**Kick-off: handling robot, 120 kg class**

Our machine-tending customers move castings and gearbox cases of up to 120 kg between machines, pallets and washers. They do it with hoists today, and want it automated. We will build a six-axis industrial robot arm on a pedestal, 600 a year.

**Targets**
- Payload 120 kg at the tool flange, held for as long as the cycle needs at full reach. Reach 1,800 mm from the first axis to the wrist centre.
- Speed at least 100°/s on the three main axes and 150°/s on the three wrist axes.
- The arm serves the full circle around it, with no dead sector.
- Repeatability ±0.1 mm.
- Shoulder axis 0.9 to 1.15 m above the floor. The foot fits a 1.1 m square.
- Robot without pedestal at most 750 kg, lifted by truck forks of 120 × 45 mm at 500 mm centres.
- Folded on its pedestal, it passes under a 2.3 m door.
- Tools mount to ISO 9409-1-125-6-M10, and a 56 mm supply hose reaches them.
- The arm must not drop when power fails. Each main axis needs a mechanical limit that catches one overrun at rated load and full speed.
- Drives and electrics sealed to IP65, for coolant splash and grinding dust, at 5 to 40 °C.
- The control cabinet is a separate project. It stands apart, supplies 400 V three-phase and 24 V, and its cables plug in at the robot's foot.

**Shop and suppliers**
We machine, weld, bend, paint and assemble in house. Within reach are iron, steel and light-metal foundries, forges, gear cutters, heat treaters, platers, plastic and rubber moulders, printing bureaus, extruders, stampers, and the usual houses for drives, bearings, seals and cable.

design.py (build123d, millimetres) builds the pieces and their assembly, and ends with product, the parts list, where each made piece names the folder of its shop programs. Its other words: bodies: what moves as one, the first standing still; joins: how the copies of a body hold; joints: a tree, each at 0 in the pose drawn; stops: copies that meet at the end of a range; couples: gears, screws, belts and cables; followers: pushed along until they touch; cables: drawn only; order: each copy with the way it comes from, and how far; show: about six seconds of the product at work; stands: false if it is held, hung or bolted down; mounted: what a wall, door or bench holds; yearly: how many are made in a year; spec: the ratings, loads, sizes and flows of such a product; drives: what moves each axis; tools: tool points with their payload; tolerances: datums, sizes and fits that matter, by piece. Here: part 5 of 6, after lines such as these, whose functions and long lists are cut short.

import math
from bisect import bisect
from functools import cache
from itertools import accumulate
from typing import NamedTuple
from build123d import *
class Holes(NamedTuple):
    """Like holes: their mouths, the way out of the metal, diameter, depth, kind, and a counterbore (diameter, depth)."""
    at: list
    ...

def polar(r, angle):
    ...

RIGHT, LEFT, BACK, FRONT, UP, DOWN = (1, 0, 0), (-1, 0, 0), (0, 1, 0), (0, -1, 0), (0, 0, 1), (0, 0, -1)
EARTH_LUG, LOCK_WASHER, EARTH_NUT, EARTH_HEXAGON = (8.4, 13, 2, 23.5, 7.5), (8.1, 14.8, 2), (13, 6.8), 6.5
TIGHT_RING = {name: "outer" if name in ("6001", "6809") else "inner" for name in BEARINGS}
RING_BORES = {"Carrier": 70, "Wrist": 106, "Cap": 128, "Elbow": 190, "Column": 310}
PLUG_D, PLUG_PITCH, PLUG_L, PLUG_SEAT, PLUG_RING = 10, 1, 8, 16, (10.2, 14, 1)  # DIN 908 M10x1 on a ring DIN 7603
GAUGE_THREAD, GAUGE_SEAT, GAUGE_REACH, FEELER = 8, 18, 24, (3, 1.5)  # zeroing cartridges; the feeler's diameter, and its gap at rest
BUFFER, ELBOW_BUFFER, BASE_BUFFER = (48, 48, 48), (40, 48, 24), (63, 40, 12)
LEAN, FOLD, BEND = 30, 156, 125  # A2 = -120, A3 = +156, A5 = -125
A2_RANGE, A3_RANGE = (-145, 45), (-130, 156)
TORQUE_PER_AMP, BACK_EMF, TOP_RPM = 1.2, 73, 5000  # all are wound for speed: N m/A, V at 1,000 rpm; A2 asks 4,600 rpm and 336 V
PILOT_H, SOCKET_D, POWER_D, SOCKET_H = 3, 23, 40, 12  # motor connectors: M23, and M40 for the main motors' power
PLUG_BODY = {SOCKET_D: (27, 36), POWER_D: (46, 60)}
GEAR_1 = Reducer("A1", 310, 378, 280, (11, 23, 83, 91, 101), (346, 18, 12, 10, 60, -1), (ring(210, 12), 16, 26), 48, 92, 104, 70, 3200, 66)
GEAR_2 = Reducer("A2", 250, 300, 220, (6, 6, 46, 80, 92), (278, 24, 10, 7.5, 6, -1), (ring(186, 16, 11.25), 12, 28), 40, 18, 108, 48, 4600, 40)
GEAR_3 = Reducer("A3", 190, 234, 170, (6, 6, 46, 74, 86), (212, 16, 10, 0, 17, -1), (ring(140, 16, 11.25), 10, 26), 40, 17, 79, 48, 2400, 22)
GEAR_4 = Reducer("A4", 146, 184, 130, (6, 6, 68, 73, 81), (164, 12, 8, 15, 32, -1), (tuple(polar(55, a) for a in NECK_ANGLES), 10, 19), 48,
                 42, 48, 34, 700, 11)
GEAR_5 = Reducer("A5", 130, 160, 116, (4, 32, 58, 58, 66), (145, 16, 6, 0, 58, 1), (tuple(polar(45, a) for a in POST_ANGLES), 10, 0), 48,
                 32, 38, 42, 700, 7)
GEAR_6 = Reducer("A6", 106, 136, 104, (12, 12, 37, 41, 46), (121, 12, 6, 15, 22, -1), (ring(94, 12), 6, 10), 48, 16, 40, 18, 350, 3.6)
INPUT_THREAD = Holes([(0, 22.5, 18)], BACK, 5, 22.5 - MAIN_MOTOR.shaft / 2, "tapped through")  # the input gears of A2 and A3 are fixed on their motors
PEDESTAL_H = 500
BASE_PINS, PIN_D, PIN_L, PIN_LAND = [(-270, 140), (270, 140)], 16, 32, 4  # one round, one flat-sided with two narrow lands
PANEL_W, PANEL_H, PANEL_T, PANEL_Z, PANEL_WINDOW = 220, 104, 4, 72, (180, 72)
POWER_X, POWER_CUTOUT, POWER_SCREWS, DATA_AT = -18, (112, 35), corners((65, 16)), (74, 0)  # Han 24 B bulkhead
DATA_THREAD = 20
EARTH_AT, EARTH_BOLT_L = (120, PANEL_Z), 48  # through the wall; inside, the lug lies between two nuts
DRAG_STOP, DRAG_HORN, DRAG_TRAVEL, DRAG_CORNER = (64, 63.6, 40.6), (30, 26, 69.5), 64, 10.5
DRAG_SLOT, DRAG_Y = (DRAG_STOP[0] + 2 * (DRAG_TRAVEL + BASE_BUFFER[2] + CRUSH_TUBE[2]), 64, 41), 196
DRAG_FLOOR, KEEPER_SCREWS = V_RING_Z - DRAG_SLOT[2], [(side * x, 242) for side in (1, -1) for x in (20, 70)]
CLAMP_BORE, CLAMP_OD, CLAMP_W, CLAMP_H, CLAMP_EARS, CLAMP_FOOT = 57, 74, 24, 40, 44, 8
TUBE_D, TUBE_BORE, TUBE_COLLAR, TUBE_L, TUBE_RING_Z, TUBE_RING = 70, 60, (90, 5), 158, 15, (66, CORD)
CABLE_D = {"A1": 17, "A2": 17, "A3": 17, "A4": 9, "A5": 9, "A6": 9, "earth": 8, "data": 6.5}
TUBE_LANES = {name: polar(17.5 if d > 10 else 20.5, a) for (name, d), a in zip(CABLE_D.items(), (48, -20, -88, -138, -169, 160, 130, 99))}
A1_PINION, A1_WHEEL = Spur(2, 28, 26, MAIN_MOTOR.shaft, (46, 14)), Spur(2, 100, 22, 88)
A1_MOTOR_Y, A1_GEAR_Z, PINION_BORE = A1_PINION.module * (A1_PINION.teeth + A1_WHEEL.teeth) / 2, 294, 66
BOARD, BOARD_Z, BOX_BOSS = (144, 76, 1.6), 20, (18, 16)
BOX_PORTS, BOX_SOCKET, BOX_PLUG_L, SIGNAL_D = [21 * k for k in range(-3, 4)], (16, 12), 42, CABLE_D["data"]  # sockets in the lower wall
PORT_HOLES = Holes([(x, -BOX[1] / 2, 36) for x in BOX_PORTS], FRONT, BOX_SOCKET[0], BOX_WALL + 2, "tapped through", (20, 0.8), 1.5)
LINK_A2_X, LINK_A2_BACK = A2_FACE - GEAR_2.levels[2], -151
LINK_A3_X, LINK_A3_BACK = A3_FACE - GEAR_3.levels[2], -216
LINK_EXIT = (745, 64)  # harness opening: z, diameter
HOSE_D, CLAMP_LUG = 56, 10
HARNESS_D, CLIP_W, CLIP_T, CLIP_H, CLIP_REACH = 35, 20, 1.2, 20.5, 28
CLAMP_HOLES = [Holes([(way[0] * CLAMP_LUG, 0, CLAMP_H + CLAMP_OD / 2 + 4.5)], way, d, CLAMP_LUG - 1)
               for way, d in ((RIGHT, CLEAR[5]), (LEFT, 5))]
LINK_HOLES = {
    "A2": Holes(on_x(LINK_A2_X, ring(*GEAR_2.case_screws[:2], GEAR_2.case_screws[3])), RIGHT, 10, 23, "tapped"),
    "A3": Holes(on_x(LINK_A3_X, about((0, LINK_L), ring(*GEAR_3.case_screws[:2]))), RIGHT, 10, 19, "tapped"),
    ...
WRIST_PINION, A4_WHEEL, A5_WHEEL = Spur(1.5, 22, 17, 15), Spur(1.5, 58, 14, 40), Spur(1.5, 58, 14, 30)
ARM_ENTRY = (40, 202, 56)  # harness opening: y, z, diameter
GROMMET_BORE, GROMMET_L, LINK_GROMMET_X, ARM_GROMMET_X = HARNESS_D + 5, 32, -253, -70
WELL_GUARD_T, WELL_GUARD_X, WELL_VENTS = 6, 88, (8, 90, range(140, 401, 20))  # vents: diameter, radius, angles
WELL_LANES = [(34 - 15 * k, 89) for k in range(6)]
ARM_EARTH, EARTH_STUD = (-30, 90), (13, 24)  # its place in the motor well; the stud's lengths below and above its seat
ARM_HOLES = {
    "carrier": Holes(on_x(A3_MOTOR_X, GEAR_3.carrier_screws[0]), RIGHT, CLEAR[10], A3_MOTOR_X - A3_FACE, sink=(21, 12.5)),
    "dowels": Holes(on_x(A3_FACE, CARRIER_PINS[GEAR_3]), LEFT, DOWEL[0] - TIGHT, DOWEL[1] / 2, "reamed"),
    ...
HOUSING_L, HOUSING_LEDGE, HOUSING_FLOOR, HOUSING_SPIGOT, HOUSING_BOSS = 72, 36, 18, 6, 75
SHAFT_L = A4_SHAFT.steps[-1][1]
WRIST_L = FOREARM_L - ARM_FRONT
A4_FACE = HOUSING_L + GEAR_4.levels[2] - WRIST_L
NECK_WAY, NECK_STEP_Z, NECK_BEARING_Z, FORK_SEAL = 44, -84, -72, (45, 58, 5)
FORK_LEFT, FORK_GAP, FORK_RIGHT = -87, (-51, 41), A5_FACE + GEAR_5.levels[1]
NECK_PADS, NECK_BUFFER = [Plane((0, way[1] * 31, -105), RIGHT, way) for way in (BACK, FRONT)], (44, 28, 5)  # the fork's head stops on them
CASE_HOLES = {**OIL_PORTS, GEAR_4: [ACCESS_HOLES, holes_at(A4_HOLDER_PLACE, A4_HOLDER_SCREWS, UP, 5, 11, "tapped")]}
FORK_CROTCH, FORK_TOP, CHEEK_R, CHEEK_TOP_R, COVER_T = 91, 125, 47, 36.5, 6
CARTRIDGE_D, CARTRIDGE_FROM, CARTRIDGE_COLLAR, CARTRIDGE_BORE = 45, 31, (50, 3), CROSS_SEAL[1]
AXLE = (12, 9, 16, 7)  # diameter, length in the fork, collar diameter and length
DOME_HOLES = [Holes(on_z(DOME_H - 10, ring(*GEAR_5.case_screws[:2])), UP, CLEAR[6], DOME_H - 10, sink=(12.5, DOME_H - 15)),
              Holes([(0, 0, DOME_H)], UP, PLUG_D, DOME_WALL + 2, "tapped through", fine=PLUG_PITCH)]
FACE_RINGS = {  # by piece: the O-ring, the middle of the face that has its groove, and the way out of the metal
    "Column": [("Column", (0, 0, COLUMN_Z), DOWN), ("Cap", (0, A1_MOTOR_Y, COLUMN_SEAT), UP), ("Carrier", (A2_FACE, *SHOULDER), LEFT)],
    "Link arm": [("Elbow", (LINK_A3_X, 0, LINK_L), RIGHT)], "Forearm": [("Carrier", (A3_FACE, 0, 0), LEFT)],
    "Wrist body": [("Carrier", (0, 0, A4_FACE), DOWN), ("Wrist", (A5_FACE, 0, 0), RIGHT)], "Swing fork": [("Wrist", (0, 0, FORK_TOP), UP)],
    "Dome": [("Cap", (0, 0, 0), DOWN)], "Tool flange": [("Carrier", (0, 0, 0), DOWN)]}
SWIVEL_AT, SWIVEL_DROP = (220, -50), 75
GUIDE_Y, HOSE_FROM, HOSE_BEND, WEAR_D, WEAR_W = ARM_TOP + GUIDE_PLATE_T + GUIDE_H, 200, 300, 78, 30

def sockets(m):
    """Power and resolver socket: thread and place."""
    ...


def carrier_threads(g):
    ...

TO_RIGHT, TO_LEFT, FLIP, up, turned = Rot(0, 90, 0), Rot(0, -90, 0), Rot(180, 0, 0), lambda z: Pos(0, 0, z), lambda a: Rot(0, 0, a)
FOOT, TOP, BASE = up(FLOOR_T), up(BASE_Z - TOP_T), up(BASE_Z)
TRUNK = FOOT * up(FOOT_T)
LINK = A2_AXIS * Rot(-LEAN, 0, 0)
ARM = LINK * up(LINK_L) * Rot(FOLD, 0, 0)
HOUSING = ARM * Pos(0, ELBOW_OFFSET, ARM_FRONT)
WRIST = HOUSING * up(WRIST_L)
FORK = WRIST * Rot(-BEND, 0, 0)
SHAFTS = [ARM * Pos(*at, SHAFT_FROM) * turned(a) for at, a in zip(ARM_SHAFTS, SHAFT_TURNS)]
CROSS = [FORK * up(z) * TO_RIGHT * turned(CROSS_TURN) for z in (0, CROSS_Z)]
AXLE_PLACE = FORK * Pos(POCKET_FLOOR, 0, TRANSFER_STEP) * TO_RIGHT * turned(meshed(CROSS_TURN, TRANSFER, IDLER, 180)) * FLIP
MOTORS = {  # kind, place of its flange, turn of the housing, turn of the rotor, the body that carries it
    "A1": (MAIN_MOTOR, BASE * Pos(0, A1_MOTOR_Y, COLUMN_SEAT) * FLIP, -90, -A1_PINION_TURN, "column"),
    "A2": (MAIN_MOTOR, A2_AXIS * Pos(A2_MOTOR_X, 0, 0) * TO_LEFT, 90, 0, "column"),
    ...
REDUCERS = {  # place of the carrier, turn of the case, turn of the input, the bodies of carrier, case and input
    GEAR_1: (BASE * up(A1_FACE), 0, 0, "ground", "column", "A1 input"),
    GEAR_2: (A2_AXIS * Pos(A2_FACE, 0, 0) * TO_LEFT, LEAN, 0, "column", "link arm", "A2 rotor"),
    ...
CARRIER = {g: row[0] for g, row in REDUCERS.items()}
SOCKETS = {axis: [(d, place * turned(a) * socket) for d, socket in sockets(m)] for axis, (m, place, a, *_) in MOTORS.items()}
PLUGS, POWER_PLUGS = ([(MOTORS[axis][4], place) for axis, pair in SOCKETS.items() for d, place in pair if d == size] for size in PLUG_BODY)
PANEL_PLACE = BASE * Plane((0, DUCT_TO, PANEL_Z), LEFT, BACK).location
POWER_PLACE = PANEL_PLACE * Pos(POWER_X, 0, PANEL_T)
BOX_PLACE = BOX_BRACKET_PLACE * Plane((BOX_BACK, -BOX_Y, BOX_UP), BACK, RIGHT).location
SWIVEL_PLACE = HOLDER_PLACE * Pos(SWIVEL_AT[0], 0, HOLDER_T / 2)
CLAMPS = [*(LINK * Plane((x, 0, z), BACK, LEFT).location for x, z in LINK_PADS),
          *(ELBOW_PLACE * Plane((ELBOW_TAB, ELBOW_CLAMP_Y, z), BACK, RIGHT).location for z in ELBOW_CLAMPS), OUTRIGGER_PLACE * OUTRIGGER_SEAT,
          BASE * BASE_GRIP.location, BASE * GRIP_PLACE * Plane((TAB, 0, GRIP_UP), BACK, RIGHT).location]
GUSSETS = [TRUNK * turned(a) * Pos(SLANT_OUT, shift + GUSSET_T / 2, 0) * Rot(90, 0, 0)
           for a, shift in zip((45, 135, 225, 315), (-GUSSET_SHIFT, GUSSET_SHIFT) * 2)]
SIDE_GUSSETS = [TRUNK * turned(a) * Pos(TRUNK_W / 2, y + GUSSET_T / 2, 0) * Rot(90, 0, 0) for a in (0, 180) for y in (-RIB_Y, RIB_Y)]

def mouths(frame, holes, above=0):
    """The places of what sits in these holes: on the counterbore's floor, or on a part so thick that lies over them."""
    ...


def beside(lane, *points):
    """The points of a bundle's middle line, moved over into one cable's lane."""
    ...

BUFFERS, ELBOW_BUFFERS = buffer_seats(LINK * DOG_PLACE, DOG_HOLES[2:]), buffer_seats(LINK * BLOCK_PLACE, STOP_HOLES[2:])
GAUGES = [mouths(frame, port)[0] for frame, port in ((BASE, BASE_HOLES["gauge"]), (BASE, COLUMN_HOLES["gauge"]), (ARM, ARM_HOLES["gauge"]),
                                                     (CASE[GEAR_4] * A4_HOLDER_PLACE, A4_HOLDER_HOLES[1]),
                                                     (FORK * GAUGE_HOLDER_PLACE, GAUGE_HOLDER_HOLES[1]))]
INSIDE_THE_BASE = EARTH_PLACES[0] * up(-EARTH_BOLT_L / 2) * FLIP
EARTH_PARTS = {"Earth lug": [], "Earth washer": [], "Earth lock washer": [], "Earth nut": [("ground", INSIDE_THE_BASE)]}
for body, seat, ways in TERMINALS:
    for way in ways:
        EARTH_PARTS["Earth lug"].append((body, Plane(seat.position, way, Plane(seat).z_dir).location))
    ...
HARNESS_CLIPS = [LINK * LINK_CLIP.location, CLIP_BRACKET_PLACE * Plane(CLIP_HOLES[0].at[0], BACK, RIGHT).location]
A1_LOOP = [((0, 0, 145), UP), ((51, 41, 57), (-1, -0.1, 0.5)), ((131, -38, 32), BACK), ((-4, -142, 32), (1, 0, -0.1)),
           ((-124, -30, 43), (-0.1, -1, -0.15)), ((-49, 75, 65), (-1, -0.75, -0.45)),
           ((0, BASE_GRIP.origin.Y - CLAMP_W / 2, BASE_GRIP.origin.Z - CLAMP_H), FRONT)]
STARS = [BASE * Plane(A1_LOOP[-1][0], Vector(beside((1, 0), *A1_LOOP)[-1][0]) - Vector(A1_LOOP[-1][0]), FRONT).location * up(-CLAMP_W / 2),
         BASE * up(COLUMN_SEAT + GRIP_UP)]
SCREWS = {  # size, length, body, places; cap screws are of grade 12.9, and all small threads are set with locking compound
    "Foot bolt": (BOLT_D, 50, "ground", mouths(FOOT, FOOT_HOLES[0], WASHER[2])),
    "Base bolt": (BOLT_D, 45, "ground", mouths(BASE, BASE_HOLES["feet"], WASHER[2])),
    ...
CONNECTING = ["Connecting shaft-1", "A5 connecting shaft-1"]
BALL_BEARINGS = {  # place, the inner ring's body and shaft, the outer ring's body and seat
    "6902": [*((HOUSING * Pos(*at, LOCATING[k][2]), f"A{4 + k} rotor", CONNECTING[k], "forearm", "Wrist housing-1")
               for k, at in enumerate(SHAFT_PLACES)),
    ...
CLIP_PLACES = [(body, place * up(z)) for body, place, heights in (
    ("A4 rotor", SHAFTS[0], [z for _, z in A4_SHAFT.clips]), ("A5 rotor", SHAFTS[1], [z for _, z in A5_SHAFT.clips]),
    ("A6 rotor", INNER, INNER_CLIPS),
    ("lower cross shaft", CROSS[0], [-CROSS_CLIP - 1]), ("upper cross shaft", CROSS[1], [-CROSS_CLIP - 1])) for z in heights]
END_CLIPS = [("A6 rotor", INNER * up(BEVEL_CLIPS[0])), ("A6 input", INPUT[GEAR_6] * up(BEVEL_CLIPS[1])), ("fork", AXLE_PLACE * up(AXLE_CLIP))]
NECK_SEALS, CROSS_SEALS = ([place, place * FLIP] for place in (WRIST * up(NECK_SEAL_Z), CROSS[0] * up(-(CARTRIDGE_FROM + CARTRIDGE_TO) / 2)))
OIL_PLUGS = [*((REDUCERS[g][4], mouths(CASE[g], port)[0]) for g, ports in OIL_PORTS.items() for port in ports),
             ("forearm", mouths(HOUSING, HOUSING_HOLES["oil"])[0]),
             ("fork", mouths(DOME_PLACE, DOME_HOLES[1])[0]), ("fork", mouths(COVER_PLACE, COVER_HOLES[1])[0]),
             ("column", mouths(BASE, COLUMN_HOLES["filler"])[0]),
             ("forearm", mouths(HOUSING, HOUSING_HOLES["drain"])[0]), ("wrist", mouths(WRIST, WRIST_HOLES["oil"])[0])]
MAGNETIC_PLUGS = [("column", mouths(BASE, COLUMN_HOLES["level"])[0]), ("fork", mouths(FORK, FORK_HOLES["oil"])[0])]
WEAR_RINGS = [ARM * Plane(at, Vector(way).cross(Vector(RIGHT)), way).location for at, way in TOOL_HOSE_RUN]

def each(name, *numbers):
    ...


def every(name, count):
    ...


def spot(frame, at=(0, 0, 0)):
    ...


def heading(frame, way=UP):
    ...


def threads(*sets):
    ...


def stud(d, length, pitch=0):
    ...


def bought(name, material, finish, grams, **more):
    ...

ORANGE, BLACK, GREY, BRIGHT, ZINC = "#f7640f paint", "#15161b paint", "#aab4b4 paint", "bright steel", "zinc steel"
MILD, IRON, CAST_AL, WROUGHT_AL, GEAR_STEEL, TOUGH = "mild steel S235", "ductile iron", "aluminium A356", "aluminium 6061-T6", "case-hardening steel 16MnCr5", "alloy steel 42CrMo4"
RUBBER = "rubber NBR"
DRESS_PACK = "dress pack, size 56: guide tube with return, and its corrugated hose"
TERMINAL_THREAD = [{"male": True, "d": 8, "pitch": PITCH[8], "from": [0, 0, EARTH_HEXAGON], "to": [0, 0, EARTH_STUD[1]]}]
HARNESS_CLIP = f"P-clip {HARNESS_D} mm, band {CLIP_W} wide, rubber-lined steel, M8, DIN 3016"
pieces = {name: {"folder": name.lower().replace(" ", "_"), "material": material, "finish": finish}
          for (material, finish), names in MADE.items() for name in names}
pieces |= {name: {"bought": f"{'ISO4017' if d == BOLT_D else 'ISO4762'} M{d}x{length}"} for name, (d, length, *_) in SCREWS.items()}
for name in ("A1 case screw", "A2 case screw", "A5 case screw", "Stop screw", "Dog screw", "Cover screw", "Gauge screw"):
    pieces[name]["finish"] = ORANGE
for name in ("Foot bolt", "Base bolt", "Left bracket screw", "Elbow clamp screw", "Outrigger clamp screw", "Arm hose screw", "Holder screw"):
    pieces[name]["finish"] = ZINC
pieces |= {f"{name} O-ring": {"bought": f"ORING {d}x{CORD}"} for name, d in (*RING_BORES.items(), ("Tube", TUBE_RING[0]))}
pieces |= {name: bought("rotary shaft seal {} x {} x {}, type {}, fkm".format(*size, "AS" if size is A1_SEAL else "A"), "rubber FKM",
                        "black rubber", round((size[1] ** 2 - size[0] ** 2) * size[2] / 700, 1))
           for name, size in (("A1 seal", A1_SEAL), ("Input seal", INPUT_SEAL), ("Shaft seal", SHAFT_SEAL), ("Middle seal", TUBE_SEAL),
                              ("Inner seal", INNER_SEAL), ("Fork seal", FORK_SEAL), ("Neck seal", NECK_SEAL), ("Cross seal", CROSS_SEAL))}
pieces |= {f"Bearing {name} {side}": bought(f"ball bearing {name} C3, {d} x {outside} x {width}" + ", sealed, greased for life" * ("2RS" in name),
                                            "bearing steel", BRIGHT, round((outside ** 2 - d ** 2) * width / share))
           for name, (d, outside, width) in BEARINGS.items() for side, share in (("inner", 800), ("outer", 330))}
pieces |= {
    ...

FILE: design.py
    "Magnetic plug": bought("magnetic oil plug M10x1, steel", MILD, ORANGE, 18, threads=stud(PLUG_D, PLUG_L, PLUG_PITCH)),
    "Breather": bought("screw-down vent valve M8 with knob and bonded seal, oil-tight when shut", "steel", ORANGE, 70, threads=stud(8, 8)),
    "Axis gauge": bought("zeroing cartridge M8, with feeler and cap", "steel", "blackened steel", 10, threads=stud(GAUGE_THREAD, 8)),
    "Wrist gauge": bought("zeroing cartridge M8, with feeler and cap", "steel", ORANGE, 10, threads=stud(GAUGE_THREAD, 8)),
    **{name: bought("polyurethane buffer {} x {} x {}, 55 Shore D, on a steel back".format(*size), "TPU", "#f7640f plastic", grams)
       for name, size, grams in (("Buffer", BUFFER, 185), ("Elbow buffer", ELBOW_BUFFER, 100), ("Base buffer", BASE_BUFFER, 100))},
    "Wrist buffer": bought("polyurethane buffer pad {} x {} x {}".format(*NECK_BUFFER), "TPU", "black rubber", 7),
    "Stop dowel": bought(f"hardened dowel pin {PIN_D} m6 x {PIN_L}, steel, ISO 8734", "steel", BRIGHT, 50),
    "Motor cable socket": bought("heavy-duty connector, size 24 B bulkhead, six modules: 3 x 3 poles 690 V 70 A, 2 x 6 poles 16 A, 12 poles 10 A",
                                 "aluminium", GREY, 480),
    "Data socket": bought("M23 panel connector, 17 pins, M20 thread", "brass", "nickel", 60, threads=stud(DATA_THREAD, 10, 1.5)),
    "Earth stud": bought("earth stud M8", "brass", "brass", 16, threads=stud(8, EARTH_STUD[0]) + TERMINAL_THREAD),
    "Earth bolt": bought("feed-through earth stud M8", "brass", "brass", 28, threads=stud(8, EARTH_BOLT_L) + TERMINAL_THREAD),
    "Motor plug": bought("M23 cable plug, keyed, 630 V 30 A", "brass", "nickel", 80,
                         threads=threads(Holes([(0, 0, 0)], DOWN, SOCKET_D, SOCKET_H, fine=1))),
    "Power plug": bought("M40 cable plug, size 1.5, keyed, 630 V 70 A", "zinc alloy", "nickel", 280,
                         threads=threads(Holes([(0, 0, 0)], DOWN, POWER_D, SOCKET_H, fine=1.5))),
    "Harness clip": bought(HARNESS_CLIP, "zinc steel", ZINC, 34),
    "Clip liner": bought(HARNESS_CLIP, RUBBER, "black rubber", 6, flexible=True),
    "Earth lug": bought("bare ring terminal 16 mm2, M8", "copper, tinned", "tin", 4.5),
    "Earth washer": {"bought": "ISO7089 M8", "finish": ZINC},
    "Earth lock washer": bought("spring lock washer M8, DIN 127 B, {} x {} x {}".format(*LOCK_WASHER), "spring steel", ZINC, 1.6),
    "Earth nut": {"bought": "ISO4032 M8", "finish": ZINC},
    "Cable star": bought("strain relief grommet, size 56, for 8 cables", RUBBER, "black rubber", 55),
    "Deck bush": bought(f"cable bushing for a {TUBE_D} mm hole", "PA6", "black plastic", 35),
    "Tube bush": bought(f"cable bushing for a {TUBE_BORE} mm hole", "PA6", "black plastic", 14),
    "Box socket": bought("circular connector M12 A, 8 pins, panel, front mount, with leads and board plug", "brass", "nickel", 22,
                         threads=stud(*BOX_SOCKET, 1.5) + threads(Holes([(0, 0, 4)], UP, 12, 8, fine=1))),
    "Box plug": bought("circular cable plug M12 A, 8 pins, moulded on, screened", "brass", "black plastic", 18,
                       threads=[{"male": True, "d": 12, "pitch": 1, "from": [0, 0, 4], "to": [0, 0, -3.5]}]),
    "Hose clamp": bought("hinged hose clamp, size 56", "PA6", "black plastic", 110, threads=threads(CLAMP_HOLES[1])),
    "Hose cap": bought("hose end piece with blind cap, size 56", "PA6", "black plastic", 90),
    "Wear ring": bought("hose protector ring, size 56", "PA6", "#2a2b30 plastic", 60),
    "Hose guide": bought(DRESS_PACK, "PA6", "#2a2b30 plastic", 1900),
    "Tool hose": bought(DRESS_PACK, "TPU", "black plastic", 250),
    "Hose swivel": bought("ball hose holder, size 56, for a 22 mm rod", "PA6", "black plastic", 450,
                          threads=threads(Holes([(0, 20, 0)], BACK, 8, 9)))}

bodies = {name: [] for name in ("ground", "column", "link arm", "forearm", "wrist", "fork", "flange")}


def carry(body, *copies):
    bodies.setdefault(body, []).extend(copies)


MOTOR_PARTS = {"housing": ("aluminium", BLACK, 0.3, 1), "stator": ("electrical steel", "copper", 0.4, 1),
               "rotor": ("steel", BRIGHT, 0.16, 1),
               "bearing": ("bearing steel", BRIGHT, 0.01, 2), "brake": ("steel", "blackened steel", 0.1, 1),
               "resolver": ("steel", "brass", 0.02, 1)}  # share of the mass, count
REDUCER_PARTS = {"case": (0.35, 1), "carrier": (0.4, 1), "input": (0.012, 1), "disc": (0.072, 2), "crank": (0.02, 3), "bearing": (0.017, 2)}
motor_copies, reducer_copies = {}, {}
for axis, (m, *_, body) in MOTORS.items():
    k = [a for a, row in MOTORS.items() if row[0] is m].index(axis)
    motor_copies[axis] = {part: each(f"{m.name} {part}", *range(k * count + 1, (k + 1) * count + 1))
                          for part, (*_, count) in MOTOR_PARTS.items()}
    for part, (material, finish, share, _) in MOTOR_PARTS.items():
        pieces[f"{m.name} {part}"] = bought(f"AC servo motor {m.frame} mm, 400 V {m.kw} kW, {m.torque} N m at {m.torque / TORQUE_PER_AMP:.1f} A, "
                                            f"back EMF {BACK_EMF} a 1000 rpm, to {TOP_RPM} rpm, with 24 V brake and resolver",
                                            material, finish, round(m.kg * 1000 * share))
        carry(f"{axis} rotor" if part == "rotor" else body, *motor_copies[axis][part])
    pieces[f"{m.name} housing"]["threads"] = [{"male": True, "d": d, "pitch": 1.5 if d == POWER_D else 1, "from": spot(place),
                                               "to": spot(place, (0, 0, SOCKET_H))} for d, place in sockets(m)]
for g, (*_, of_carrier, of_case, of_input) in REDUCERS.items():
    reducer_copies[g] = []
    for part, (share, count) in REDUCER_PARTS.items():
        name, painted = f"{g.name} reducer {part}", BLACK if g is GEAR_4 or (g, part) == (GEAR_1, "carrier") else ORANGE
        pieces[name] = bought(f"cycloidal reducer {g.flange} mm, {g.ratio:.0f} to 1, {g.torque} N m", "alloy steel",
                              painted if part in ("case", "carrier") else BRIGHT, round(g.kg * 1000 * share))
        carry({"case": of_case, "input": of_input}.get(part, of_carrier), *every(name, count))
        reducer_copies[g] += every(name, count)
    pieces[f"{g.name} reducer carrier"]["threads"] = threads(carrier_threads(g))
    pieces[f"{g.name} reducer case"]["threads"] = threads(*(h for h in CASE_HOLES.get(g, []) if "tapped" in h.kind))
pieces["A2 reducer input"]["threads"] = pieces["A3 reducer input"]["threads"] = threads(INPUT_THREAD)
pieces["A4 reducer seal"] = bought(pieces["A4 reducer case"]["bought"], "rubber FKM", "black rubber", 59)
reducer_copies[GEAR_4].append("A4 reducer seal-1")
for name, (_, _, body, places) in SCREWS.items():
    carry(body, *every(name, len(places)))
PLUGGED = {"Plug ring": OIL_PLUGS + MAGNETIC_PLUGS, "Oil plug": OIL_PLUGS, "Magnetic plug": MAGNETIC_PLUGS}
for name, rows in PLUGGED.items():
    for k, (body, _) in enumerate(rows, 1):
        carry(body, f"{name}-{k}")
RINGS_OF, counts = {piece: [] for piece in FACE_RINGS}, dict.fromkeys(RING_BORES, 0)
for body, (piece, rings) in zip(("column", "link arm", "forearm", "wrist", "fork", "fork", "flange"), FACE_RINGS.items()):
    for size, *_ in rings:
        counts[size] += 1
        RINGS_OF[piece] += each(f"{size} O-ring", counts[size])
    carry(body, *RINGS_OF[piece])
carry("drag stop", "Drag stop-1")
carry("column", "Column-1", "A1 seal-1", "Input seal-1", "Box bracket-1", "Resolver box-1", "Resolver board-1", "Box lid-1", "Lid gasket-1",
      *every("Box socket", len(BOX_PORTS)), *every("Box plug", len(BOX_PORTS)), "Harness bracket-1", "Hose clamp-7", "Cable star-2",
      "Earth stud-1", "Axis gauge-2")
carry("link arm", "Link arm-1", "Stop dog-1", "Stop block-1", *every("Stop dowel", 3), *every("Buffer", 2), *every("Elbow buffer", 2), "Breather-1",
      "Link grommet-1", *each("Hose clamp", 1, 2), "Earth stud-2", "Harness clip-1", "Clip liner-1")
carry("forearm", "Forearm-1", "Input seal-2", "Wrist housing-1", *every("Shaft seal", 2), "Middle seal-1", "Guide plate-1", "Hose guide-1",
      "Elbow bracket-1", "Valve tray-1", "Clip bracket-1", "Harness clip-2", "Clip liner-2", *every("Shaft guard", 2),
      "Forearm grommet-1", "Well guard-1", "Earth stud-3", "Stopper-1", *each("Needle bearing", 2, 3), *every("Bore circlip", 3), "Outrigger-1",
      "Pinion bridge-1", *every("Bridge dowel", 2), "A4 reducer seal-1", "A4 gauge holder-1",
      "Hose cap-1", *each("Axis gauge", 3, 4), *each("Hose clamp", 3, 4, 5), "Tool hose-1", *every("Wear ring", len(WEAR_RINGS)))
carry("wrist", "Wrist body-1", "Nose guard-1", "Fork seal-1", *every("Wrist buffer", 2), *every("Neck seal", 2), "Wave spring-1")

carry("fork", "Swing fork-1", *every("Cartridge", 2), "Idler axle-1", "Side cover-1", "Cover gasket-1", "Dome-1", "Gauge holder-1",
      "Wrist gauge-1", *every("Cross seal", 2))
carry("flange", "Tool flange-1", "Sealing cap-1", "Holder ring-1", "Holder rod-1", "Hose swivel-1", "Set screw-1")
CARRIER_WASHERS, DOME_WASHERS = every("Carrier washer", len(ARM_HOLES["carrier"].at)), every("Dome washer", len(DOME_HOLES[0].at))
DOWELS_OF = {piece: each("Carrier dowel", k) for k, piece in enumerate(("Column", "Forearm", "Wrist body"), 1)}
carry("column", *DOWELS_OF["Column"])
carry("forearm", *DOWELS_OF["Forearm"], *CARRIER_WASHERS)
carry("wrist", *DOWELS_OF["Wrist body"])
carry("fork", *DOME_WASHERS)
carry("A1 input", "A1 wheel-1")
carry("A1 rotor", "A1 pinion-1")
carry("A4 input", "A4 wheel-1")
carry("A5 input", "Large bevel-2")
carry("A6 input", "Small bevel-2")
carry("middle shaft", "Middle shaft-1", "A5 wheel-1", "Large bevel-1", *every("Large circlip", 2), "Needle bearing-1", "Inner seal-1",
      "Bevel spacer-1", *every("Middle spacer", 2), *every("Flat key", 2))
carry("A6 rotor", "Inner shaft-1", "Coupling sleeve-3", "Small bevel-1", "Bevel key-1", *every("Bevel shim", 2), "Inner spacer-1")
carry("A2 rotor", "Shaft screw-1")
carry("A3 rotor", "Shaft screw-2")
carry("A5 rotor", "Support ring-1")
carry("idler", "Idler gear-1")
PINIONS = ["A4 pinion-1", "Wrist pinion-1"]
for k, (rotor, cross) in enumerate((("A4 rotor", "lower cross shaft"), ("A5 rotor", "upper cross shaft")), 1):
    carry(rotor, PINIONS[k - 1], CONNECTING[k - 1], f"Coupling sleeve-{k}", f"Pinion key-{k}")
    carry(cross, f"Cross shaft-{k}", f"Transfer gear-{k}", f"Small key-{k}", f"Support ring-{k + 1}")
for name, rows in (("Small circlip", CLIP_PLACES), ("End circlip", END_CLIPS), ("Motor plug", PLUGS), ("Power plug", POWER_PLUGS), *EARTH_PARTS.items()):
    for k, (body, _) in enumerate(rows, 1):
        carry(body, f"{name}-{k}")

TRUNKS, RIBS = every("Trunk half", 2), every("Gusset", 4) + every("Side gusset", 4)
WELDED = [TRUNKS, *((part, plate) for part in TRUNKS + RIBS for plate in ("Foot plate-1", "Top plate-1")),
          *((rib, TRUNKS[place.position.Y > 0]) for rib, place in zip(RIBS, GUSSETS + SIDE_GUSSETS))]  # MAG fillets
PRESSED = [
    ("Tool hose-1", "Hose guide-1"),  # the outer hose bends with the wrist
    *((copy, "Tool hose-1") for copy in every("Wear ring", len(WEAR_RINGS))),  # not threaded on, but two screwed halves in the corrugation
    ("Deck bush-1", "Base-1"), ("Tube bush-1", "Cable tube-1"),
    *((copy, "Link arm-1") for copy in every("Stop dowel", 3)),
    ("Link grommet-1", "Link arm-1"), ("Forearm grommet-1", "Forearm-1"), ("Well guard-1", "Forearm-1"),
    *((copy, "Forearm-1") for copy in every("Shaft guard", 2)),
    ("Base pin-1", "Top plate-1"), ("Sword pin-1", "Top plate-1"), ("V-ring-1", "Base-1"), ("Tube O-ring-1", "Cable tube-1"),
    ("A1 seal-1", "Column-1"), ("Input seal-1", "Column-1"), ("Input seal-2", "Forearm-1"), ("Sealing cap-1", "Tool flange-1"),
    ("Middle seal-1", "Wrist housing-1"), ("Inner seal-1", "Middle shaft-1"), ("Fork seal-1", "Wrist body-1"),
    ("Needle bearing-1", "Middle shaft-1"), ("Idler axle-1", "Swing fork-1"), ("Stopper-1", "Forearm-1"), ("Needle bearing-2", "Wrist housing-1"),
    *((copy, f"{piece}-1") for piece, copies in DOWELS_OF.items() for copy in copies),
    ("Needle bearing-3", "Pinion bridge-1"), *((copy, "Wrist housing-1") for copy in every("Shaft seal", 2) + every("Bridge dowel", 2)),
    *((copy, "Wrist body-1") for copy in every("Neck seal", 2)), *((copy, "Cartridge-1") for copy in every("Cross seal", 2)),
    *((copy, "Swing fork-1") for copy in every("Cartridge", 2)),
    # the large gears and the sleeves go onto their keyed shafts warm, so that no force passes through a motor's or a reducer's bearings
    ("A1 wheel-1", "A1 reducer input-1"), ("A1 pinion-1", "Main motor rotor-1"), ("A4 wheel-1", "A4 reducer input-1"),
    ("A5 wheel-1", "Middle shaft-1"), ("Large bevel-1", "Middle shaft-1"), ("Large bevel-2", "A5 reducer input-1"),
    *zip(every("Coupling sleeve", 3), (motor_copies[axis]["rotor"][0] for axis in ("A4", "A5", "A6")))]
for name, rows in BALL_BEARINGS.items():
    for k, (_, *sides) in enumerate(rows, 1):
        for side, body, seat in (("inner", *sides[:2]), ("outer", *sides[2:])):
            carry(body, f"Bearing {name} {side}-{k}")
            if side == TIGHT_RING[name]:
                PRESSED.append((f"Bearing {name} {side}-{k}", seat))
# Motors, gears and the resolver box are sealed; the hollow links are open to the air
# Flange sealant closes the joint of the A4 reducer and the wrist housing. The wrist has three oil rooms, each with two plugs: spur wheels
# and A4 gear; neck, bevels and A5 gear; cheek and A6 gear. Every oil room is filled to 80 % and shut, which gives under 0.4 bar at 70 C
joins = [*([*pair, "weld"] for pair in WELDED), *([*pair, "press"] for pair in PRESSED), ["Holder ring-1", "Tool flange-1", "clamp"],
         ["Nose guard-1", "Wrist body-1", "glue"], *([copy, "Wrist body-1", "glue"] for copy in every("Wrist buffer", 2)),
         *([f"Crush tube-{k}", copy, "glue"] for k in (1, 2) for copy in ("Base-1", f"Base buffer-{k}")),  # the slot's ends take the blow
         ["Hose clamp-5", "Hose cap-1", "clamp"], ["Hose clamp-6", "Cable star-1", "clamp"], ["Hose clamp-7", "Cable star-2", "clamp"]]


# ---- Joints and gearing. Ranges count from the pose as drawn

def hinge(name, on, frame, way=UP, moves=None, span=None):
    return {"name": name, "type": "hinge", "on": on, "moves": moves or name, "at": spot(frame), "axis": heading(frame, way),
            **({"range": span} if span else {})}


# The controller ends each range, and narrows those of A4 and A6 to what the tool's hose allows. Just beyond lie the buffered stops of A1, A2, A3
# and A5. They bear a drive's peak torque; those of A1 to A3 also catch one overrun at rated load and speed, and are then renewed,
# but only if the drive's power is cut ahead of them: the limit switches for that are still missing
joints = [
    hinge("A1", "ground", CARRIER[GEAR_1] * up(50), UP, "column", [-185, 185]),
    hinge("A2", "column", LINK * Pos(LINK_A2_X, 0, 0), RIGHT, "link arm", [end + 90 + LEAN for end in A2_RANGE]),
    hinge("A3", "link arm", ARM * Pos(LINK_A3_X, 0, 0), RIGHT, "forearm", [end - FOLD for end in A3_RANGE]),
    hinge("A4", "forearm", WRIST * up(A4_FACE - 40), UP, "wrist", [-350, 350]),
    hinge("A5", "wrist", WRIST * Pos(FORK_RIGHT, 0, 0), RIGHT, "fork", [BEND - 125, BEND + 125]),
    hinge("A6", "fork", FORK * up(FORK_TOP + 10), UP, "flange", [-350, 350]),
    hinge("A1 input", "column", BASE * up(A1_GEAR_Z)),
    hinge("A1 rotor", "column", MOTORS["A1"][1], DOWN),
    hinge("A2 rotor", "column", MOTORS["A2"][1], DOWN),
    hinge("A3 rotor", "forearm", MOTORS["A3"][1], DOWN),
    hinge("A4 input", "forearm", HOUSING * up(HOUSING_L)),
    hinge("A4 rotor", "forearm", MOTORS["A4"][1]),
    hinge("A5 input", "wrist", CARRIER[GEAR_5]),
    hinge("middle shaft", "wrist", WRIST * up(NECK_BEARING_Z)),
    hinge("A5 rotor", "forearm", MOTORS["A5"][1]),
    hinge("A6 input", "fork", FORK * up(FORK_TOP)),
    hinge("upper cross shaft", "fork", CROSS[1] * up(-CARTRIDGE_FROM)),
    hinge("idler", "fork", AXLE_PLACE * up(AXLE[3]), DOWN),
    hinge("lower cross shaft", "fork", CROSS[0] * up(-CARTRIDGE_FROM)),
    hinge("A6 rotor", "forearm", MOTORS["A6"][1]),
    {"name": "drag stop", "type": "slide", "on": "ground", "moves": "drag stop", "at": spot(BASE, (0, DRAG_Y, DRAG_FLOOR + DRAG_STOP[2] / 2)),
     "axis": list(RIGHT), "range": [-DRAG_TRAVEL, DRAG_TRAVEL]}]
stops = [{"joint": "drag stop", "at": side * DRAG_TRAVEL, "between": ["Drag stop-1", f"Base buffer-{k}"]} for side, k in ((-1, 1), (1, 2))]
followers = [{"joint": "drag stop", "between": ["Drag stop-1", "A1 reducer case-1"], "pushed": True}]


def geared(follows, drive, ratio, *between):
    return {"follows": follows, "drive": drive, "ratio": ratio, "between": list(between)}


def reduced(g, ratio, output="crank"):
    return {**geared(REDUCERS[g][5], g.name, ratio, f"{g.name} reducer input-1", f"{g.name} reducer {output}-1"), "unit": True}


A1_STAGE, WRIST_STAGE = A1_WHEEL.teeth / A1_PINION.teeth, A4_WHEEL.teeth / WRIST_PINION.teeth
# The wrist is coupled: the A5 motor also turns with A4, and the A6 motor with A4 and A5; the controller adds these shares.
couples = [
    reduced(GEAR_1, -GEAR_1.ratio), reduced(GEAR_2, 1 - GEAR_2.ratio, "case"), reduced(GEAR_3, GEAR_3.ratio - 1),
    reduced(GEAR_4, GEAR_4.ratio), reduced(GEAR_5, 1 - GEAR_5.ratio, "case"), reduced(GEAR_6, GEAR_6.ratio),
    geared("A1 rotor", "A1 input", -A1_STAGE, "A1 pinion-1", "A1 wheel-1"),
    geared("A4 rotor", "A4 input", -WRIST_STAGE, "A4 pinion-1", "A4 wheel-1"),
    geared("middle shaft", "A5 input", 1, "Large bevel-1", "Large bevel-2"),
    geared("A5 rotor", "middle shaft", -WRIST_STAGE, "Wrist pinion-1", "A5 wheel-1"),
    geared("upper cross shaft", "A6 input", 1, "Cross shaft-2", "Small bevel-2"),
    geared("idler", "upper cross shaft", -1, "Idler gear-1", "Transfer gear-2"),
    geared("lower cross shaft", "idler", -1, "Transfer gear-1", "Idler gear-1"),
    geared("A6 rotor", "lower cross shaft", -1, "Small bevel-1", "Cross shaft-1")]
EFFICIENCY, OVERLOAD = 0.85, 2.5
drives = []
for g, stage, speed, more in ((GEAR_1, A1_STAGE, 120, {}), (GEAR_2, 1, 115, {}), (GEAR_3, 1, 120, {}), (GEAR_4, WRIST_STAGE, 180, {}),
                              (GEAR_5, WRIST_STAGE, 170, {"with": "A4"}), (GEAR_6, 1, 220, {"with": "A5"})):
    rated = round(min(g.torque, MOTORS[g.name][0].torque * (g.ratio - 1) * stage * EFFICIENCY), -1)
    drives.append({"joint": g.name, "by": motor_copies[g.name]["stator"] + motor_copies[g.name]["rotor"], "rated": rated,
                   "peak": OVERLOAD * rated, "speed": speed, "brake": True, **more})


def via(body, frame, *points):
    """Points of a cable on one body, each with its heading."""
    return [[body, spot(frame, at), heading(frame, way)] for at, way in points]


def cable(d, *runs, finish="black rubber"):
    return {"d": d, "finish": finish, "through": [point for run in runs for point in run]}


def clamped(body, k):
    return via(body, CLAMPS[k], *(((0, side * CLAMP_W / 2, CLAMP_H), FRONT) for side in (1, -1)))


def plugged(axis, resolver=False):
    d, place = SOCKETS[axis][resolver]
    return via(MOTORS[axis][4], place, *(((0, 0, PLUG_BODY[d][1] + out), DOWN) for out in (6, 0)))


def backwards(run):
    return [[body, at, [-v for v in way]] for body, at, way in reversed(run)]


def through_a1(lane):
    """From the clamp in the base round the free loop and up the tube to the clamp on the column."""
    low, high = (via(body, star, *(((*lane, side * CLAMP_W / 2), UP) for side in (-1, 1))) for body, star in zip(("ground", "column"), STARS))
    return low + via("ground", BASE, *beside(lane, *A1_LOOP)[-2::-1]) + high


def from_box(k):
    """A loop that hangs under the box, so that water drips off before the plug."""
    x, y, z = PORT_HOLES.at[k]
    return via("column", BOX_PLACE, ((x, y - BOX_PLUG_L + 1, z), FRONT), ((x, y - BOX_PLUG_L - 28, z + 26), UP), ((x, y - BOX_PLUG_L, z + 52), BACK))


def earthed(k):
    """Out of the barrel of a lug."""
    return via(*EARTH_PARTS["Earth lug"][k], ((EARTH_LUG[3], 0, EARTH_LUG[4] / 2), RIGHT))


def up_the_arm(lane):
    """From the loop that swings under the shoulder through the link's clip, the hollow link and the elbow's loop to the forearm's clip."""
    clip = lambda body, k, way: via(body, HARNESS_CLIPS[k], *(((CLIP_REACH, side * way[1] * CLIP_W / 2, CLIP_H), way) for side in (-1, 1)))
    line = (via("column", BASE, ((-205, -70, 385), (-0.2, -1, -0.5)), ((-190, -190, 325), (0.1, -1, -0.1))) + clip("link arm", 0, FRONT)
            + via("link arm", LINK, ((-194, -72, -15), (-0.1, 0.15, 1)), ((-222, -25, 200), (-0.1, 0.2, 1)), ((-231, 0, 450), UP),
                  ((-219, 0, LINK_EXIT[0] - 66), UP), ((LINK_GROMMET_X - GROMMET_L + 11, 0, LINK_EXIT[0]), LEFT))
            + via("forearm", ARM, ((-272, ARM_ENTRY[0] + 22, ARM_ENTRY[1] + 18), (1, -0.2, 0.5))) + clip("forearm", 1, FRONT)
            + via("forearm", ARM, ((ARM_GROMMET_X - GROMMET_L / 2, *ARM_ENTRY[:2]), RIGHT)))
    return [[body, list(at), list(way)] for (body, *_), (at, way) in zip(line, beside(lane, *(point[1:] for point in line)))]


def in_the_forearm(axis, resolver):
    """The A6 motor lies inside; the other cables leave beside the A3 motor."""
    k = 2 * int(axis[1]) - 6 + resolver
    if axis == "A6":
        return via("forearm", ARM, ((-37, 30, 147), (0.5, 0.8, -0.4)) if resolver else ((-17, 45, 147), (1.1, 0.7, -0.3)))
    out = via("forearm", ARM, *(((x, *WELL_LANES[k]), RIGHT) for x in (60, WELL_GUARD_X + WELL_GUARD_T)))
    if axis == "A3":
        return out + via("forearm", ARM, *A3_LOOPS[k])
    return out + via("forearm", ARM, ((215 - 12 * k, -95, 20), (0, -0.2, -1)), ((80 + 8 * k, -85, -170), (-0.6, 0.3, -1)))


A3_LOOPS = [[((178, -55, 110), (0.1, -1, 0.2)), ((150, -188, 58), (-0.45, -0.2, -1))],
            [((185, -50, 80), (0.2, -1, -0.3)), ((170, -140, 25), (-1, 0, -0.6))]]
ARM_LANES = {"A3": (0, 0), **{name: polar((HARNESS_D - CABLE_D.get(name, SIGNAL_D)) / 2, 45 * k)
                              for k, name in enumerate(("A4", "R3", "R4", "A5", "R5", "A6", "earth", "R6"))}}
A1_ARCHES = [[((20, 12, 580), (0.1, 0, 1)), ((88, 12, 658), RIGHT), ((185, 50, 578), (0.45, 0.6, -0.65)), ((182, 125, 548), (-0.7, 0.7, -0.1))],
             [((20, 34, 495), (1, 0, 0.2)), ((85, 32, 515), (1, 0, 0.2)), ((155, 70, 535), (0.1, 1, 0.25))]]
TO_MOTOR = {"A1": lambda k: via("column", BASE, *A1_ARCHES[k]),
            "A2": lambda k: via("column", BASE, ((85, -4 + 16 * k, 462), (1, 0, 0)), ((205 + 16 * k, -70, 380), (0.1, -0.7, -1)),
                                ((200 + 15 * k, -165 - 25 * k, 300), FRONT))}
OVER_THE_COLUMN = lambda lane: via("column", BASE, *beside(lane, ((0, 0, 0), UP), ((-75, -4, 468), (-1, -0.2, 0)))[1:])

# Supply, all from the cabinet, which holds the six inverters, the brake outputs and the two-channel stop circuit that cuts them:
#   motor rails, 3 x 400 V: A1 to A3 18 A rated, 46 A for under a second, on 4 x 6 mm2, which bear 20 A bundled at 40 C, and M40 plugs;
#     A4 to A6 4.6 A rated, 11.5 A peak, on 4 x 0.75 mm2; from the motor cable socket to each motor's first plug
#     a motor's kW are its mean over a cycle; rated torque at full speed is short-time duty, and peak torque is for starting and braking
#   brake rail, 24 V, 1 A a motor: two more cores in each motor cable
#   logic rail, 24 V, 0.5 A, and the data link: from the data socket to the resolver board
#   resolvers and winding sensors: 4 pairs from the resolver board to each motor's second plug
#   earth, 16 mm2: from the bolt through the base's wall by studs in column and link arm to the forearm; each motor has its own earth core
cables = []
for k, axis in enumerate(MOTORS):
    start = via("ground", POWER_PLACE, ((45 - 18 * k, 0, -20), DOWN)) + through_a1(TUBE_LANES[axis])
    if axis in TO_MOTOR:
        power, signal = TO_MOTOR[axis](0), via("column", BASE, ((-250, 160 - 30 * k, 480), (1, -0.7, 0)),
                                               ((-110, 28, 478 - 12 * k), (1, -0.2, 0))) + TO_MOTOR[axis](1)
    else:
        power = OVER_THE_COLUMN(TUBE_LANES[axis]) + up_the_arm(ARM_LANES[axis]) + in_the_forearm(axis, False)
        signal = via("column", BASE, ((-285, 20, 345 + 8 * k),
                                      (0.2, -1, -0.2))) + up_the_arm(ARM_LANES["R" + axis[1]]) + in_the_forearm(axis, True)
    cables += [cable(CABLE_D[axis], start, power, plugged(axis)), cable(SIGNAL_D, from_box(k + 1), signal, plugged(axis, True))]
cables += [
    cable(SIGNAL_D, via("ground", PANEL_PLACE, ((*DATA_AT, PANEL_T - 10), DOWN)), through_a1(TUBE_LANES["data"]),
          via("column", BASE, ((-90, 32, 490), (-1, 0.3, 0.2)), ((-250, 185, 490), (-1, 0.5, 0))),
          backwards(from_box(0))),
    *(cable(4, via("column", BOX_PLACE, ((x, y + BOX_SOCKET[1], z), BACK), ((x, -15, z + 5), BACK), ((x, 0, BOARD_Z + BOARD[2] + 1), DOWN)))
      for x, y, z in PORT_HOLES.at),
    *(cable(CABLE_D["earth"], *runs, finish="#9aa622 plastic") for runs in (
        (earthed(0), through_a1(TUBE_LANES["earth"]), via("column", BASE, ((-60, 36, 440), (-1, 0.4, 0)), ((-152, 88, 392), DOWN)),
         backwards(earthed(1))),
        (earthed(2), up_the_arm(ARM_LANES["earth"])[:4], via("link arm", LINK, ((-195, -50, -15), (0.2, 0.9, 0.1)),
                                                             ((-172, -18, -51), (0.3, -0.2, -0.8))),
         backwards(earthed(3))),
        (earthed(4), via("link arm", LINK, ((-182, -55, -25), (-0.6, 0.3, 1))), up_the_arm(ARM_LANES["earth"])[5:],
         via("forearm", ARM, ((-54, 22, 170), (-0.2, 0, -1))), backwards(earthed(5))))),
    cable(HOSE_D, via("column", BASE, ((-345, -60, 335), (-0.1, -1, 0))), clamped("link arm", 0), clamped("link arm", 1),
          via("link arm", LINK, ((-415, -70, 785), (-0.2, -1, 0.1))), clamped("forearm", 3), clamped("forearm", 2)),
    # The supply hose is gripped at its ends only: it slides through guide and outer hose, and its arch behind the elbow pays out for the wrist
    cable(HOSE_D, backwards(clamped("forearm", 4)),
          via("forearm", ARM, ((200, 95, -245), (-0.5, 0.8, -0.7)), ((50, 195, -215), (-1, 0.6, 0.9)), ((0, GUIDE_Y, 0), UP),
              ((0, GUIDE_Y, HOSE_BEND), UP)),
          *(via("forearm", place, *(((0, 0, side * (WEAR_W / 2 + 1)), UP) for side in (-1, 1))) for place in WEAR_RINGS),
          via("flange", SWIVEL_PLACE, ((0, SWIVEL_AT[1], -SWIVEL_DROP), UP), ((0, SWIVEL_AT[1], 0), UP)))]


# ---- Order of assembly

def put(copies, frame=None, way=UP, travel=60):
    step = {"put": [copies] if isinstance(copies, str) else copies}
    return [step if frame is None else {**step, "from": heading(frame, way), "travel": travel}]


def group(name, steps, frame, way=UP, travel=120):
    return [{"group": name, "steps": steps}] + put("@" + name, frame, way, travel)


def fitted(name, places, first=1, travel=40):
    """Copies that come in along their own axes: one step for each direction."""
    ways = {}
    for k, place in enumerate(places, first):
        ways.setdefault(tuple(round(v, 4) + 0.0 for v in heading(place)), (place, []))[1].append(f"{name}-{k}")
    return [step for place, copies in ways.values() for step in put(copies, place, UP, travel)]


def screwed(name, further=5):
    _, length, _, places = SCREWS[name]
    return fitted(name, places, travel=length + further)


def earth_steps(body, *onward):
    """Lugs, washers and nuts go onto the studs of one link; the first nut of all is the seat inside the base."""
    return [{"put": [f"{name}-{k}"], "path": [[20 * v for v in heading(place)], *onward]}
            for name, rows in EARTH_PARTS.items() for k, (on, place) in enumerate(rows, 1) if on == body and place is not INSIDE_THE_BASE]


def in_the_arm(*moves):
    return [[far * v for v in heading(ARM, way)] for far, way in moves]


def clipped(k, screw):
    return put([f"Harness clip-{k}", f"Clip liner-{k}"], HARNESS_CLIPS[k - 1], UP, 10) + screwed(screw)


def bearing(name, k, frame, way):
    return put([f"Bearing {name} {side}-{k}" for side in ("inner", "outer")], frame, way, 90)


def motor_in(axis):
    return put([copy for copies in motor_copies[axis].values() for copy in copies], MOTORS[axis][1], DOWN, 260)


def drive_in(axis, fitting, screw=0):
    """A motor, with the gear or sleeve that is fixed on its shaft on the bench."""
    _, place, _, turn, _ = MOTORS[axis]
    steps = put(motor_in(axis)[0]["put"]) + put(fitting, place) + (put(f"Shaft screw-{screw}", place * turned(turn), BACK) if screw else [])
    return group(f"{axis} drive", steps, place, DOWN, 260)


def gearbox(g):
    return [copy for copy in reducer_copies[g] if "input" not in copy]


def sideways(name, places, frame, lift):
    """Copies that come in from the left and the right, and then go down into their holes."""
    return [{"put": each(name, *(k for k, (x, *_) in enumerate(places, 1) if (x > 1) == (way == RIGHT))),
             "path": [[lift * v for v in heading(frame)], [200 * v for v in heading(frame, way)]]}
            for way in (RIGHT, LEFT)]


def bevel_in(copy, forward):
    return [{"put": [copy], "path": [[forward * v for v in heading(WRIST)], [90 * v for v in heading(WRIST, RIGHT)]]}]


def key_in(copy, frame, *moves):
    """A key that lifts out of its seat toward +x, and then leaves by these moves."""
    return [{"put": [copy], "path": [[far * v for v in heading(frame, way)] for far, way in ((4, RIGHT), *moves)]}]


pedestal_steps = (put("Foot plate-1") + put(TRUNKS[0], TRUNK) + put(TRUNKS[1], TRUNK, BACK) + put(RIBS, TRUNK, UP, PEDESTAL_H)
                  + put("Top plate-1", TOP) + put(["Base pin-1", "Sword pin-1"], TOP))
base_steps = (put("Base-1") + put(["V-ring-1", "Drag stop-1", *every("Crush tube", 2)], BASE) + put(every("Base buffer", 2), BASE)
              + put("Keeper-1", BASE) + screwed("Keeper screw")
              + put(["Deck bush-1", "Hose clamp-6"], BASE, DOWN, 160) + screwed("Base clamp screw") + put("Cable star-1", BASE, FRONT)
              + screwed("Base grip screw") + put("Earth bolt-1", BASE, BACK) + put("Earth nut-1", INSIDE_THE_BASE, UP, 30) + earth_steps("ground"))
turntable_steps = (
    put("Column-1") + put("A1 seal-1", BASE) + put("Input seal-1", BASE, LEFT) + put(RINGS_OF["Column"][0], BASE, DOWN)
    + group("A1 gear", put(reducer_copies[GEAR_1]) + put("A1 wheel-1", BASE)
            + group("cable tube", put("Cable tube-1") + put("Tube O-ring-1", BASE, UP, TUBE_L), BASE, DOWN, 170), BASE, DOWN)
    + screwed("A1 case screw") + group("base", base_steps, BASE, DOWN) + screwed("A1 carrier screw") + put("Tube bush-1", BASE)
    + group("harness grip", put("Harness bracket-1") + put("Hose clamp-7", CLAMPS[6]) + screwed("Column clamp screw")
            + put("Cable star-2", BASE) + screwed("Column grip screw"), BASE, UP, 30) + screwed("Harness bracket screw"))
link_steps = (put("Link arm-1") + put(gearbox(GEAR_2), LINK, RIGHT) + screwed("A2 case screw") + put(RINGS_OF["Link arm"], LINK, RIGHT)
              + put(gearbox(GEAR_3), LINK, RIGHT) + screwed("A3 case screw")
              + put(every("Stop dowel", 3), LINK, RIGHT) + put(["Stop dog-1", "Stop block-1"], LINK, RIGHT) + screwed("Dog screw")
              + screwed("Stop screw") + fitted("Buffer", BUFFERS) + fitted("Elbow buffer", ELBOW_BUFFERS) + screwed("Buffer screw", BUFFER[2])
              + put("Earth stud-2", LINK, LEFT, 15) + earth_steps("link arm") + clipped(1, "Link clip screw")
              + fitted("Breather", mouths(LINK, LINK_HOLES["breather"])))
# Each ball bearing is pressed on or in by its tight ring first; its other ring then slides home by hand
housing_steps = put("Wrist housing-1") + put(["Middle seal-1", "Needle bearing-2", *every("Bridge dowel", 2)], HOUSING, UP, 90)
for k, (place, (first, stop, last)) in enumerate(zip(SHAFTS, (every("Small circlip", 3), ["Small circlip-4", "Support ring-1", "Small circlip-5"])), 1):
    housing_steps += (
        group(f"pinion shaft {k}", put(CONNECTING[k - 1]) + bearing("6902", k, place, UP) + put(first, place), place, DOWN, 140)
        + put(f"Bore circlip-{k}", place, DOWN, SHAFT_L) + put(f"Shaft seal-{k}", place, DOWN, SHAFT_L)
        + put(stop, place) + key_in(f"Pinion key-{k}", place, (60, UP)) + put(PINIONS[k - 1], place) + put(last, place))
housing_steps += group("bridge", put("Pinion bridge-1") + put("Needle bearing-3", HOUSING, DOWN), HOUSING) + screwed("Bridge screw")
wrist_steps = (
    put("Wrist body-1") + put("Nose guard-1", WRIST) + fitted("Wrist buffer", [WRIST * plane.location for plane in NECK_PADS])
    + bearing("6809", 1, WRIST, LEFT) + put("Fork seal-1", WRIST, LEFT) + put("Wave spring-1", WRIST, DOWN, 140)
    + group("middle shaft", put("Middle shaft-1") + put("Inner seal-1", WRIST) + put("Needle bearing-1", WRIST)
            + put("Large circlip-2", WRIST) + put("Middle spacer-2", WRIST) + bearing("6806", 2, WRIST, UP)
            + put("Bevel spacer-1", WRIST) + put("Flat key-2", WRIST, RIGHT), WRIST, DOWN, 180)
    + put("Neck seal-1", WRIST, DOWN, 170) + put("Neck seal-2", WRIST, DOWN, 170)
    + bevel_in("Large bevel-1", 26) + put("Inner shaft-1", WRIST, DOWN, WRIST_L)
    + put("Small circlip-7", WRIST, DOWN) + bevel_in("Bevel shim-1", 20) + key_in("Bevel key-1", WRIST, (22, UP), (80, RIGHT))
    + bevel_in("Small bevel-1", 20) + bevel_in("Bevel shim-2", 12) + bevel_in("End circlip-1", 12)
    + put(RINGS_OF["Wrist body"][0], WRIST, DOWN, 200) + group("A4 gear", put(reducer_copies[GEAR_4]) + put("A4 wheel-1", WRIST, DOWN),
        WRIST, DOWN, 200) + sideways("A4 carrier screw", GEAR_4.carrier_screws[0], WRIST, 60)
    + put("Flat key-1", WRIST, RIGHT) + put("A5 wheel-1", WRIST, DOWN, 80) + put("Large circlip-1", WRIST, DOWN, 80)
    + put("Middle spacer-1", WRIST, DOWN, 80) + bearing("6806", 1, WRIST, DOWN)
    + group("wrist housing", housing_steps, WRIST, DOWN) + screwed("A4 case screw")
    + bearing("6902 2RS", 1, WRIST, DOWN) + put("Bore circlip-3", WRIST, DOWN, 70) + put("Inner spacer-1", WRIST, DOWN, 70)
    + put("Small circlip-6", WRIST, DOWN, 70) + drive_in("A6", "Coupling sleeve-3") + screwed("A6 motor screw")
    + put("A4 gauge holder-1", GAUGES[3]) + screwed("A4 gauge screw") + put("Axis gauge-4", GAUGES[3]))
fork_steps = put("Swing fork-1", FORK, UP, 170)
for k, place in enumerate(CROSS, 1):
    fork_steps += group(f"cross shaft {k}", put(f"Cartridge-{k}") + (fitted("Cross seal", CROSS_SEALS) if k == 1 else [])
                        + group(f"bevel shaft {k}", put(f"Cross shaft-{k}") + bearing("6902", 2 * k + 1, place, DOWN), place)
                        + bearing("6902", 2 * k + 2, place, DOWN), FORK, LEFT)
    fork_steps += (put(f"Support ring-{k + 1}", place, DOWN) + key_in(f"Small key-{k}", place, (40, DOWN))
                   + put(f"Transfer gear-{k}", place, DOWN) + put(f"Small circlip-{k + 7}", place, DOWN))
fork_steps += (
    put("Idler axle-1", FORK, LEFT) + group("idler", put("Idler gear-1") + bearing("6001", 1, FORK, LEFT), FORK, LEFT)
    + put("End circlip-3", FORK, LEFT)
    + put("Cover gasket-1", FORK, LEFT) + put("Side cover-1", FORK, LEFT) + screwed("Cover screw")
    + put([RINGS_OF["Wrist body"][1], *DOWELS_OF["Wrist body"]], FORK, RIGHT)
    + group("A5 gear", put(reducer_copies[GEAR_5]) + put("Large bevel-2", FORK, LEFT), FORK,
        RIGHT) + screwed("A5 carrier screw") + put(RINGS_OF["Dome"], FORK, RIGHT) + put("Dome-1", FORK, RIGHT)
    + put(DOME_WASHERS, FORK, RIGHT) + screwed("A5 case screw")
    + put(RINGS_OF["Swing fork"], FORK) + group("A6 gear", put(reducer_copies[GEAR_6]) + put("Small bevel-2", FORK, DOWN)
                                                + put("End circlip-2", FORK, DOWN), FORK)
    + screwed("A6 case screw") + put(RINGS_OF["Tool flange"], FORK)    + group("tool flange", put("Tool flange-1") + put("Holder ring-1", FORK, DOWN) + screwed("Holder screw"), FORK) + screwed("Flange screw")
    + put("Sealing cap-1", FORK)
    + put("Gauge holder-1", GAUGES[4]) + screwed("Gauge screw") + put("Wrist gauge-1", GAUGES[4]))
